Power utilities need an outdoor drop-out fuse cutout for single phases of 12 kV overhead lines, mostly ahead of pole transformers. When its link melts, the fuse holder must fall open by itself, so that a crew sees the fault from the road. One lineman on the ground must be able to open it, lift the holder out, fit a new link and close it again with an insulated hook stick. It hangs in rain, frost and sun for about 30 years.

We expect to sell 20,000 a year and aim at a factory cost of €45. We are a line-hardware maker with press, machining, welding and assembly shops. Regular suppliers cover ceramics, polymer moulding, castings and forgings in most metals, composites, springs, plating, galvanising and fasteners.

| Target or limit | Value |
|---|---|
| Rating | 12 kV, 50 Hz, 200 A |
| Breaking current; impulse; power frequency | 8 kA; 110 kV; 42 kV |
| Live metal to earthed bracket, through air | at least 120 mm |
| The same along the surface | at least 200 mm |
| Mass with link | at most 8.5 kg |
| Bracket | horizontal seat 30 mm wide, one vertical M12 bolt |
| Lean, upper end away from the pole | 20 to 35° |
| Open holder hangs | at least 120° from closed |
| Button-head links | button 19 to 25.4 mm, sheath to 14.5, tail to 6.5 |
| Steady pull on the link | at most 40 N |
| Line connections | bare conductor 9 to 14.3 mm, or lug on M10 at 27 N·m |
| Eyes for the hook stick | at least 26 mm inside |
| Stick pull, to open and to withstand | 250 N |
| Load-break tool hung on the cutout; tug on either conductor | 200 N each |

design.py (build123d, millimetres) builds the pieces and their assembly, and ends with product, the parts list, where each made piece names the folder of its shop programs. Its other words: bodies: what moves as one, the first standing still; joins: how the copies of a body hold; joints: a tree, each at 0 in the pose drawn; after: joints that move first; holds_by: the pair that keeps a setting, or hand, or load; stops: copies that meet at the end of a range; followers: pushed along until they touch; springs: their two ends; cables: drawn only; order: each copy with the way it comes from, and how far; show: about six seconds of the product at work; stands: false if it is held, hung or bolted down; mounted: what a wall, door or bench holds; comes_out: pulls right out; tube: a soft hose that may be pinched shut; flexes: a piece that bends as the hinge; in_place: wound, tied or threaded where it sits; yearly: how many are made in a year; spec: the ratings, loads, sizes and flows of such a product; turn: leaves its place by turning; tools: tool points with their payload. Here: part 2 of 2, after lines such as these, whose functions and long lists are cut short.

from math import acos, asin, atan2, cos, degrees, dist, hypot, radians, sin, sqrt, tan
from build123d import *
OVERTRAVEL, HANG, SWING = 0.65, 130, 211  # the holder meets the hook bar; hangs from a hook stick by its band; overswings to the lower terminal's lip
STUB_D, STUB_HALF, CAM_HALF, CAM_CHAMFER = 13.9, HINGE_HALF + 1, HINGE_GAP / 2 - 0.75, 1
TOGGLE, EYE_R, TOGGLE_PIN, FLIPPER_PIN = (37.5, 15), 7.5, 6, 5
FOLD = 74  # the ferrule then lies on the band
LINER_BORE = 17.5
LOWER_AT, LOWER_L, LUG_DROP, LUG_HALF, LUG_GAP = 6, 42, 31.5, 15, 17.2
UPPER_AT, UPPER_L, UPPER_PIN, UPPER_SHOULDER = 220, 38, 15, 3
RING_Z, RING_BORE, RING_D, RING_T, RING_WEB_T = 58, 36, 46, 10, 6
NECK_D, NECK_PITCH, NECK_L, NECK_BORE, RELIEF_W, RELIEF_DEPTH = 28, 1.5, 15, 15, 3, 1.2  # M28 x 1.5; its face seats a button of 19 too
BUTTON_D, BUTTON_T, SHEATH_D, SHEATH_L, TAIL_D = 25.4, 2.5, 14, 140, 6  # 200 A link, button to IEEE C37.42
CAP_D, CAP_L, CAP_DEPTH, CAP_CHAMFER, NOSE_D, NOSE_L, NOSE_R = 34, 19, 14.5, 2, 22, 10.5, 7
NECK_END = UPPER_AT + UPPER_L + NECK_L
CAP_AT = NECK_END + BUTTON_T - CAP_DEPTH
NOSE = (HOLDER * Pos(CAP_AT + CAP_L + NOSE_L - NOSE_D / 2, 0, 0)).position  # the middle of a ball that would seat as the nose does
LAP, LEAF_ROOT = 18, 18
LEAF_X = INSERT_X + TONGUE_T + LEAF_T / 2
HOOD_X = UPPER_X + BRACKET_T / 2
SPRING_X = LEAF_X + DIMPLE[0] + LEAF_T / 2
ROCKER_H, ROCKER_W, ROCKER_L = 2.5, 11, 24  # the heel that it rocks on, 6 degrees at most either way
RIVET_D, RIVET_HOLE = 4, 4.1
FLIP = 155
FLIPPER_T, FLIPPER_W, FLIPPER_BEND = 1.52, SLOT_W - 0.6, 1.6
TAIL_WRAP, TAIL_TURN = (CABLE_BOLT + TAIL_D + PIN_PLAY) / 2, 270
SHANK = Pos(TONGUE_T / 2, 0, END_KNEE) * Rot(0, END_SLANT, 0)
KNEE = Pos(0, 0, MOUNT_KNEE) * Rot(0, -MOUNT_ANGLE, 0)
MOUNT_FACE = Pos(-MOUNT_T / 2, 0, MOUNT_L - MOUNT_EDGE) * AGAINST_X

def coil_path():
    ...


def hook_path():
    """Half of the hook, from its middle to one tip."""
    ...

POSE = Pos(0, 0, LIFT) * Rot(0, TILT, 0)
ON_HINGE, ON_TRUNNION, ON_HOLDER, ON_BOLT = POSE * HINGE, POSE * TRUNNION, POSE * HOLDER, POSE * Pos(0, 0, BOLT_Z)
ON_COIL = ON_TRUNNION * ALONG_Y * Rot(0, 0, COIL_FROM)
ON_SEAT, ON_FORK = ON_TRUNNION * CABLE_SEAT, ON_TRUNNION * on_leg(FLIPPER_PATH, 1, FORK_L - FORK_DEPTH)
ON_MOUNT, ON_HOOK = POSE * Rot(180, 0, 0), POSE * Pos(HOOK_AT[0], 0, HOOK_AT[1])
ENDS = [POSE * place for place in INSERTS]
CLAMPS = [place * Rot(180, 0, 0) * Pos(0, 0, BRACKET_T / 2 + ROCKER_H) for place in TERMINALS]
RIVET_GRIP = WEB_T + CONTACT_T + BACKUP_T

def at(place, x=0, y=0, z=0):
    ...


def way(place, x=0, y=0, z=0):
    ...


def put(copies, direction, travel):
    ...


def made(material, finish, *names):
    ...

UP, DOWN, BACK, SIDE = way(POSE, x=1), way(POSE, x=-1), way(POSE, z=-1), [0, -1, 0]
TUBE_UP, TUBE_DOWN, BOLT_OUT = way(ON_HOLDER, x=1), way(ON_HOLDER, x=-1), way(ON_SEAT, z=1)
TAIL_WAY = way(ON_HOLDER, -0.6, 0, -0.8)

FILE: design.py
pieces = {
    **made("porcelain", "#b4c8e4 glaze", "Insulator"),
    **made("cement", "grey cement", "End cement", "Middle cement"),
    **made("structural steel S355", "zinc steel", "Mounting insert", "End insert", "Hook bar", "Hook"),
    **made("mild steel S235", "zinc steel", "Tie wire"),
    **made("brass CC754S", "#cdb48c brass", "Hinge", "Trunnion", "Lower ferrule", "Upper ferrule"),  # the trunnion's cams and cable seat are silvered
    **made("brass CC754S", "tin", "Clamp"),
    **made("brass C360", "silver", "Cap"),
    **made("brass C260", "tin", "Upper terminal", "Lower terminal"),  # hard-rolled: they back the clamps, and the lower one's lip is the holder's buffer
    **made("copper CuCr1Zr", "silver", "Upper contact", "Lower contact"),  # age-hardened strip
    **made("stainless steel 304", "stainless steel", "Hood", "Flipper", "Spring arbor"),
    **made("stainless spring steel 301", "stainless steel", "Contact spring", "Backup spring", "Flipper spring"),
    **made("insulation winding", "#94a3bb paint", "Tube"),  # glass in epoxy, wound over the liner
    **made("insulation winding", "grey plastic", "Liner"),  # polyester fibre wound in epoxy
    # The M10 bolts and nuts are hot-dip galvanised and take 27 N m; the conical washers are drawn pressed flat
    "Main bolt": {"bought": "ISO4017 M10x35"},
    "Clamp bolt": {"bought": "ISO4017 M10x40"},
    "Nut": {"bought": "ISO4032 M10"},
    "Cable bolt": {"bought": "ISO4017 M8x20", "finish": "stainless steel"},
    "Lock washer": {"bought": "conical washer DIN 6796 M10", "material": "stainless steel 304", "finish": "stainless steel", "grams": 6.5},
    "Cable washer": {"bought": "conical contact washer NF E 25-511 L M8", "material": "stainless steel 304", "finish": "stainless steel", "grams": 3.5},
    "Contact rivet": {"bought": f"RIVET {RIVET_D}x{RIVET_GRIP:g}", "finish": "stainless steel"},
    # The two pivot rivets are spun over, so that their shanks don't swell
    "Flipper rivet": {"bought": f"RIVET {FLIPPER_PIN}x{2 * STUB_HALF}", "finish": "stainless steel"},
    "Toggle rivet": {"bought": f"RIVET {TOGGLE_PIN}x{2 * LUG_HALF}", "finish": "stainless steel"},
    "Spring pin": {"bought": "slotted spring pin ISO 8752 5 x 26", "material": "stainless steel 304", "finish": "stainless steel", "grams": 2.5},
    # One link, drawn in three lengths: button and sheath, the cable, and the tail's turn round its bolt
    **{name: {"bought": "button-head expulsion fuse link 12 kV 200 A with its stranded tail", "material": "copper", "finish": "tin", "grams": grams}
       for name, grams in (("Fuse link", 85), ("Link tail", 7))},
}
pieces["Upper ferrule"]["threads"] = [{"male": True, "d": NECK_D, "pitch": NECK_PITCH, "from": [UPPER_L + RELIEF_W, 0, 0], "to": [UPPER_L + NECK_L, 0, 0]}]
pieces["Cap"]["threads"] = [{"male": False, "d": NECK_D, "pitch": NECK_PITCH, "from": [0, 0, 0], "to": [0, 0, CAP_DEPTH - RELIEF_W]}]

product = {
    "name": "Drop-out fuse cutout",
    "yearly": 20000,
    "pieces": pieces,
    "stands": False,
    "mounted": ["Mounting insert-1"],
    "bodies": {
        "frame": ["Insulator-1"],
        "trunnion": ["Trunnion-1", "Flipper rivet-1", "Flipper spring-1", "Spring arbor-1", "Link tail-1", "Cable bolt-1", "Cable washer-1"],
        "tube": ["Tube-1", "Liner-1", "Lower ferrule-1", "Upper ferrule-1", "Spring pin-1", "Spring pin-2", "Spring pin-3", "Toggle rivet-1",
                 "Fuse link-1", "Tie wire-1"],
        "cap": ["Cap-1"],
        "flipper": ["Flipper-1"],
        "leaf": ["Upper contact-1"],
    },
    "joins": [
        *[[cement, other, "glue"] for cement, insert in (("Middle cement-1", "Mounting insert-1"), ("End cement-1", "End insert-1"), ("End cement-2", "End insert-2"))
          for other in (insert, "Insulator-1")],  # cement keys into the ripples and the grit on the cavity walls, which is not drawn
        ["Hook-1", "Hook bar-1", "weld"],  # MAG, both sides of the rod
        *[[copy, "Tube-1", "glue"] for copy in ("Liner-1", "Lower ferrule-1", "Upper ferrule-1")],  # epoxy
        ["Spring pin-1", "Lower ferrule-1", "press"], ["Spring pin-2", "Upper ferrule-1", "press"], ["Spring pin-3", "Upper ferrule-1", "press"],
        ["Tie wire-1", "Lower ferrule-1", "tie"],
    ],
    "joints": [
        {"name": "swing", "type": "hinge", "on": "frame", "moves": "trunnion", "at": at(ON_HINGE), "axis": [0, -1, 0], "range": [-OVERTRAVEL, SWING],
         "holds_by": ["Upper contact-1", "Cap-1"]},  # latched at 0 only; open, the holder swings freely, and lifts out at HANG
        {"name": "toggle", "type": "hinge", "on": "trunnion", "moves": "tube", "at": at(ON_TRUNNION, TOGGLE[0], 0, TOGGLE[1]), "axis": [0, 1, 0],
         "range": [0, FOLD], "after": {"swing": HANG}, "holds_by": "load"},  # the armed flipper latches it at 0 until the link melts; then it falls freely
        {"name": "flip", "type": "hinge", "on": "trunnion", "moves": "flipper", "at": at(ON_HINGE), "axis": [0, 1, 0], "range": [0, FLIP]},  # sprung toward 0; in service the tail holds it at FLIP
        {"name": "unscrew", "type": "screw", "on": "tube", "moves": "cap", "at": at(ON_HOLDER, CAP_AT), "axis": TUBE_UP, "pitch": NECK_PITCH,
         "range": [0, 8 * 360], "after": {"swing": HANG}, "comes_out": True},
        {"name": "leaf", "type": "hinge", "on": "frame", "moves": "leaf", "at": at(ON_BOLT, LEAF_X, 0, LEAF_ROOT), "axis": [0, 1, 0], "range": [-4.2, 2.4],
         "flexes": "Upper contact-1"},  # the leaf bends along its length, and has no stops
    ],
    "followers": [{"joint": "leaf", "between": ["Upper contact-1", "Cap-1"], "toward": -1}],
    "stops": [
        {"joint": "swing", "at": -OVERTRAVEL, "between": ["Upper ferrule-1", "Hook bar-1"]},
        {"joint": "swing", "at": SWING, "between": ["Tube-1", "Lower terminal-1"]},
        {"joint": "toggle", "at": 0, "between": ["Lower ferrule-1", "Trunnion-1"]},
        {"joint": "toggle", "at": FOLD, "between": ["Lower ferrule-1", "Trunnion-1"]},
        {"joint": "flip", "at": 0, "between": ["Flipper-1", "Trunnion-1"]},
        {"joint": "flip", "at": FLIP, "between": ["Flipper-1", "Lower ferrule-1"]},
    ],
    "springs": [
        {"copy": "Contact spring-1", "from": ["frame", at(POSE, HOOD_X, 0, NOSE.Z)], "to": ["leaf", at(POSE, SPRING_X, 0, NOSE.Z)]},
        {"copy": "Flipper spring-1", "from": ["trunnion", at(ON_COIL, *coil_path() @ 0)], "to": ["flipper", at(ON_COIL, *coil_path() @ 1)]},
    ],
    # The link's own bare tail carries the current, and holds the armed flipper until the element melts
    "cables": [{"d": TAIL_D, "finish": "tin", "through": [
        ["tube", at(ON_HOLDER, NECK_END - SHEATH_L), TUBE_DOWN],
        ["tube", at(ON_HOLDER, 4 * TAIL_D, 0, TAIL_D - LINER_BORE / 2), TUBE_DOWN],
        ["tube", at(ON_HOLDER, 0, 0, (TAIL_D - LINER_BORE) / 2), TAIL_WAY],
        ["flipper", at(ON_FORK, -TAIL_D / 2), way(ON_FORK, z=-1)],
        ["flipper", at(ON_FORK, TAIL_D, 0, -(FLIPPER_T + TAIL_D) / 2), way(ON_FORK, x=1)],
        ["trunnion", at(ON_SEAT * Rot(0, 0, TAIL_TURN), TAIL_WRAP, 0, TAIL_D / 2), way(ON_SEAT * Rot(0, 0, TAIL_TURN), y=-1)]]}],
    "order": [
        {"put": ["Insulator-1"]},
        put("Mounting insert-1", BACK, 60),
        {"put": ["Middle cement-1"], "in_place": "poured"},
        *[put(f"End insert-{k}", way(place * SHANK, z=1), 70) for k, place in enumerate(ENDS, 1)],
        {"put": ["End cement-1", "End cement-2"], "in_place": "poured"},
        {"group": "hinge", "steps": [
            {"put": ["Hinge-1"]}, put("Lower contact-1", DOWN, 70), put("Backup spring-1", DOWN, 70),
            put("Contact rivet-1, Contact rivet-2, Contact rivet-3, Contact rivet-4", UP, 15)]},
        put("@hinge", DOWN, 30), put("Lower terminal-1", DOWN, 30), put("Main bolt-2", DOWN, 40), put("Lock washer-2", UP, 20), put("Nut-2", UP, 20),
        {"group": "holder", "steps": [
            {"put": ["Liner-1"]}, {"put": ["Tube-1"], "in_place": "wound"}, put("Lower ferrule-1", TUBE_DOWN, 55), put("Upper ferrule-1", TUBE_UP, 60),
            put("Spring pin-1, Spring pin-2, Spring pin-3", SIDE, 40),
            {"group": "toggle", "steps": [
                {"group": "coil", "steps": [{"put": ["Spring arbor-1"]}, put("Flipper spring-1", SIDE, 15)]},
                {"put": ["Trunnion-1"]}, put("Flipper-1", TUBE_DOWN, 30), put("@coil", TUBE_DOWN, 30), put("Flipper rivet-1", SIDE, 65)]},
            put("@toggle", way(ON_HOLDER, z=-1), 30), put("Toggle rivet-1", SIDE, 45),
            put("Fuse link-1", TUBE_UP, 150), put("Cap-1", TUBE_UP, 20), put("Link tail-1", BOLT_OUT, 10),
            put("Cable washer-1", BOLT_OUT, 10), put("Cable bolt-1", BOLT_OUT, 22),
            {"put": ["Tie wire-1"], "in_place": "tied"}]},
        {"group": "hooks", "steps": [{"put": ["Hook bar-1"]}, put("Hook-1", BACK, 80)]},
        put("@hooks", DOWN, 40),
        {"put": ["@holder"], "turn": {"at": at(ON_HINGE), "axis": [0, -1, 0], "angle": HANG},
         "path": [way(POSE, x, 0, z) for x, z in ((4, -4), (10, -1), (20, 6), (7, 7), (0, 90))]},
        put("Upper contact-1", UP, 40), put("Upper terminal-1", UP, 40), put("Contact spring-1", UP, 40), put("Hood-1", UP, 100),
        put("Main bolt-1", UP, 100), put("Lock washer-1", DOWN, 20), put("Nut-1", DOWN, 20),
        *[step for k, place in enumerate(CLAMPS, 1) for step in (
            put(f"Clamp bolt-{k}", way(place, z=-1), 46), put(f"Clamp-{k}", way(place, z=1), 40),
            *[put(copy, way(place, z=1), 30) for copy in (f"Lock washer-{k + 2}", f"Nut-{k + 2}")])],
    ],
    "show": [
        {"move": {"swing": 42, "toggle": 46}, "seconds": 0.9},
        {"move": {"swing": SWING, "toggle": 0}, "seconds": 1.7},
        {"move": {"flip": FLIP}, "seconds": 0.9},
        {"move": {"swing": 0}, "seconds": 1.5},
        {"move": {"flip": 0}, "seconds": 0.5},
    ],
    "spec": {
        "volts": 12000, "amps": 200, "hz": 50, "ka": 8, "bil_kv": 110, "watts_lost": 12, "cooling": "AN", "grams": 7600,  # the watts are without the link's own
        "mates": [["Mounting insert-1", "lug M12", at(ON_MOUNT * KNEE * MOUNT_FACE), way(ON_MOUNT * KNEE * MOUNT_FACE, z=1)],
                  *[[f"Clamp bolt-{k}", "stud M10", at(place, z=-ROCKER_H), way(place, z=1)] for k, place in enumerate(CLAMPS, 1)],
                  ["Upper ferrule-1", "seat for a button-head link 19 to 25.4"]],
        "loads": [{"on": "Upper ferrule-1", "newtons": 250, "way": DOWN, "at": at(ON_HOLDER, UPPER_AT - RING_BORE / 2, 0, RING_Z)},  # hook stick
                  {"on": "Hook-1", "newtons": 200, "way": DOWN, "at": at(ON_HOOK, *hook_path() @ 0.6)},  # load-break tool
                  *[{"on": f"Clamp-{k}", "newtons": 200, "way": BACK} for k in (1, 2)]],  # a tug on a conductor
        "swap": {"pull": UP, "grip": "Trunnion-1", "release": "swing", "live": True, "tools": True},
    },
}
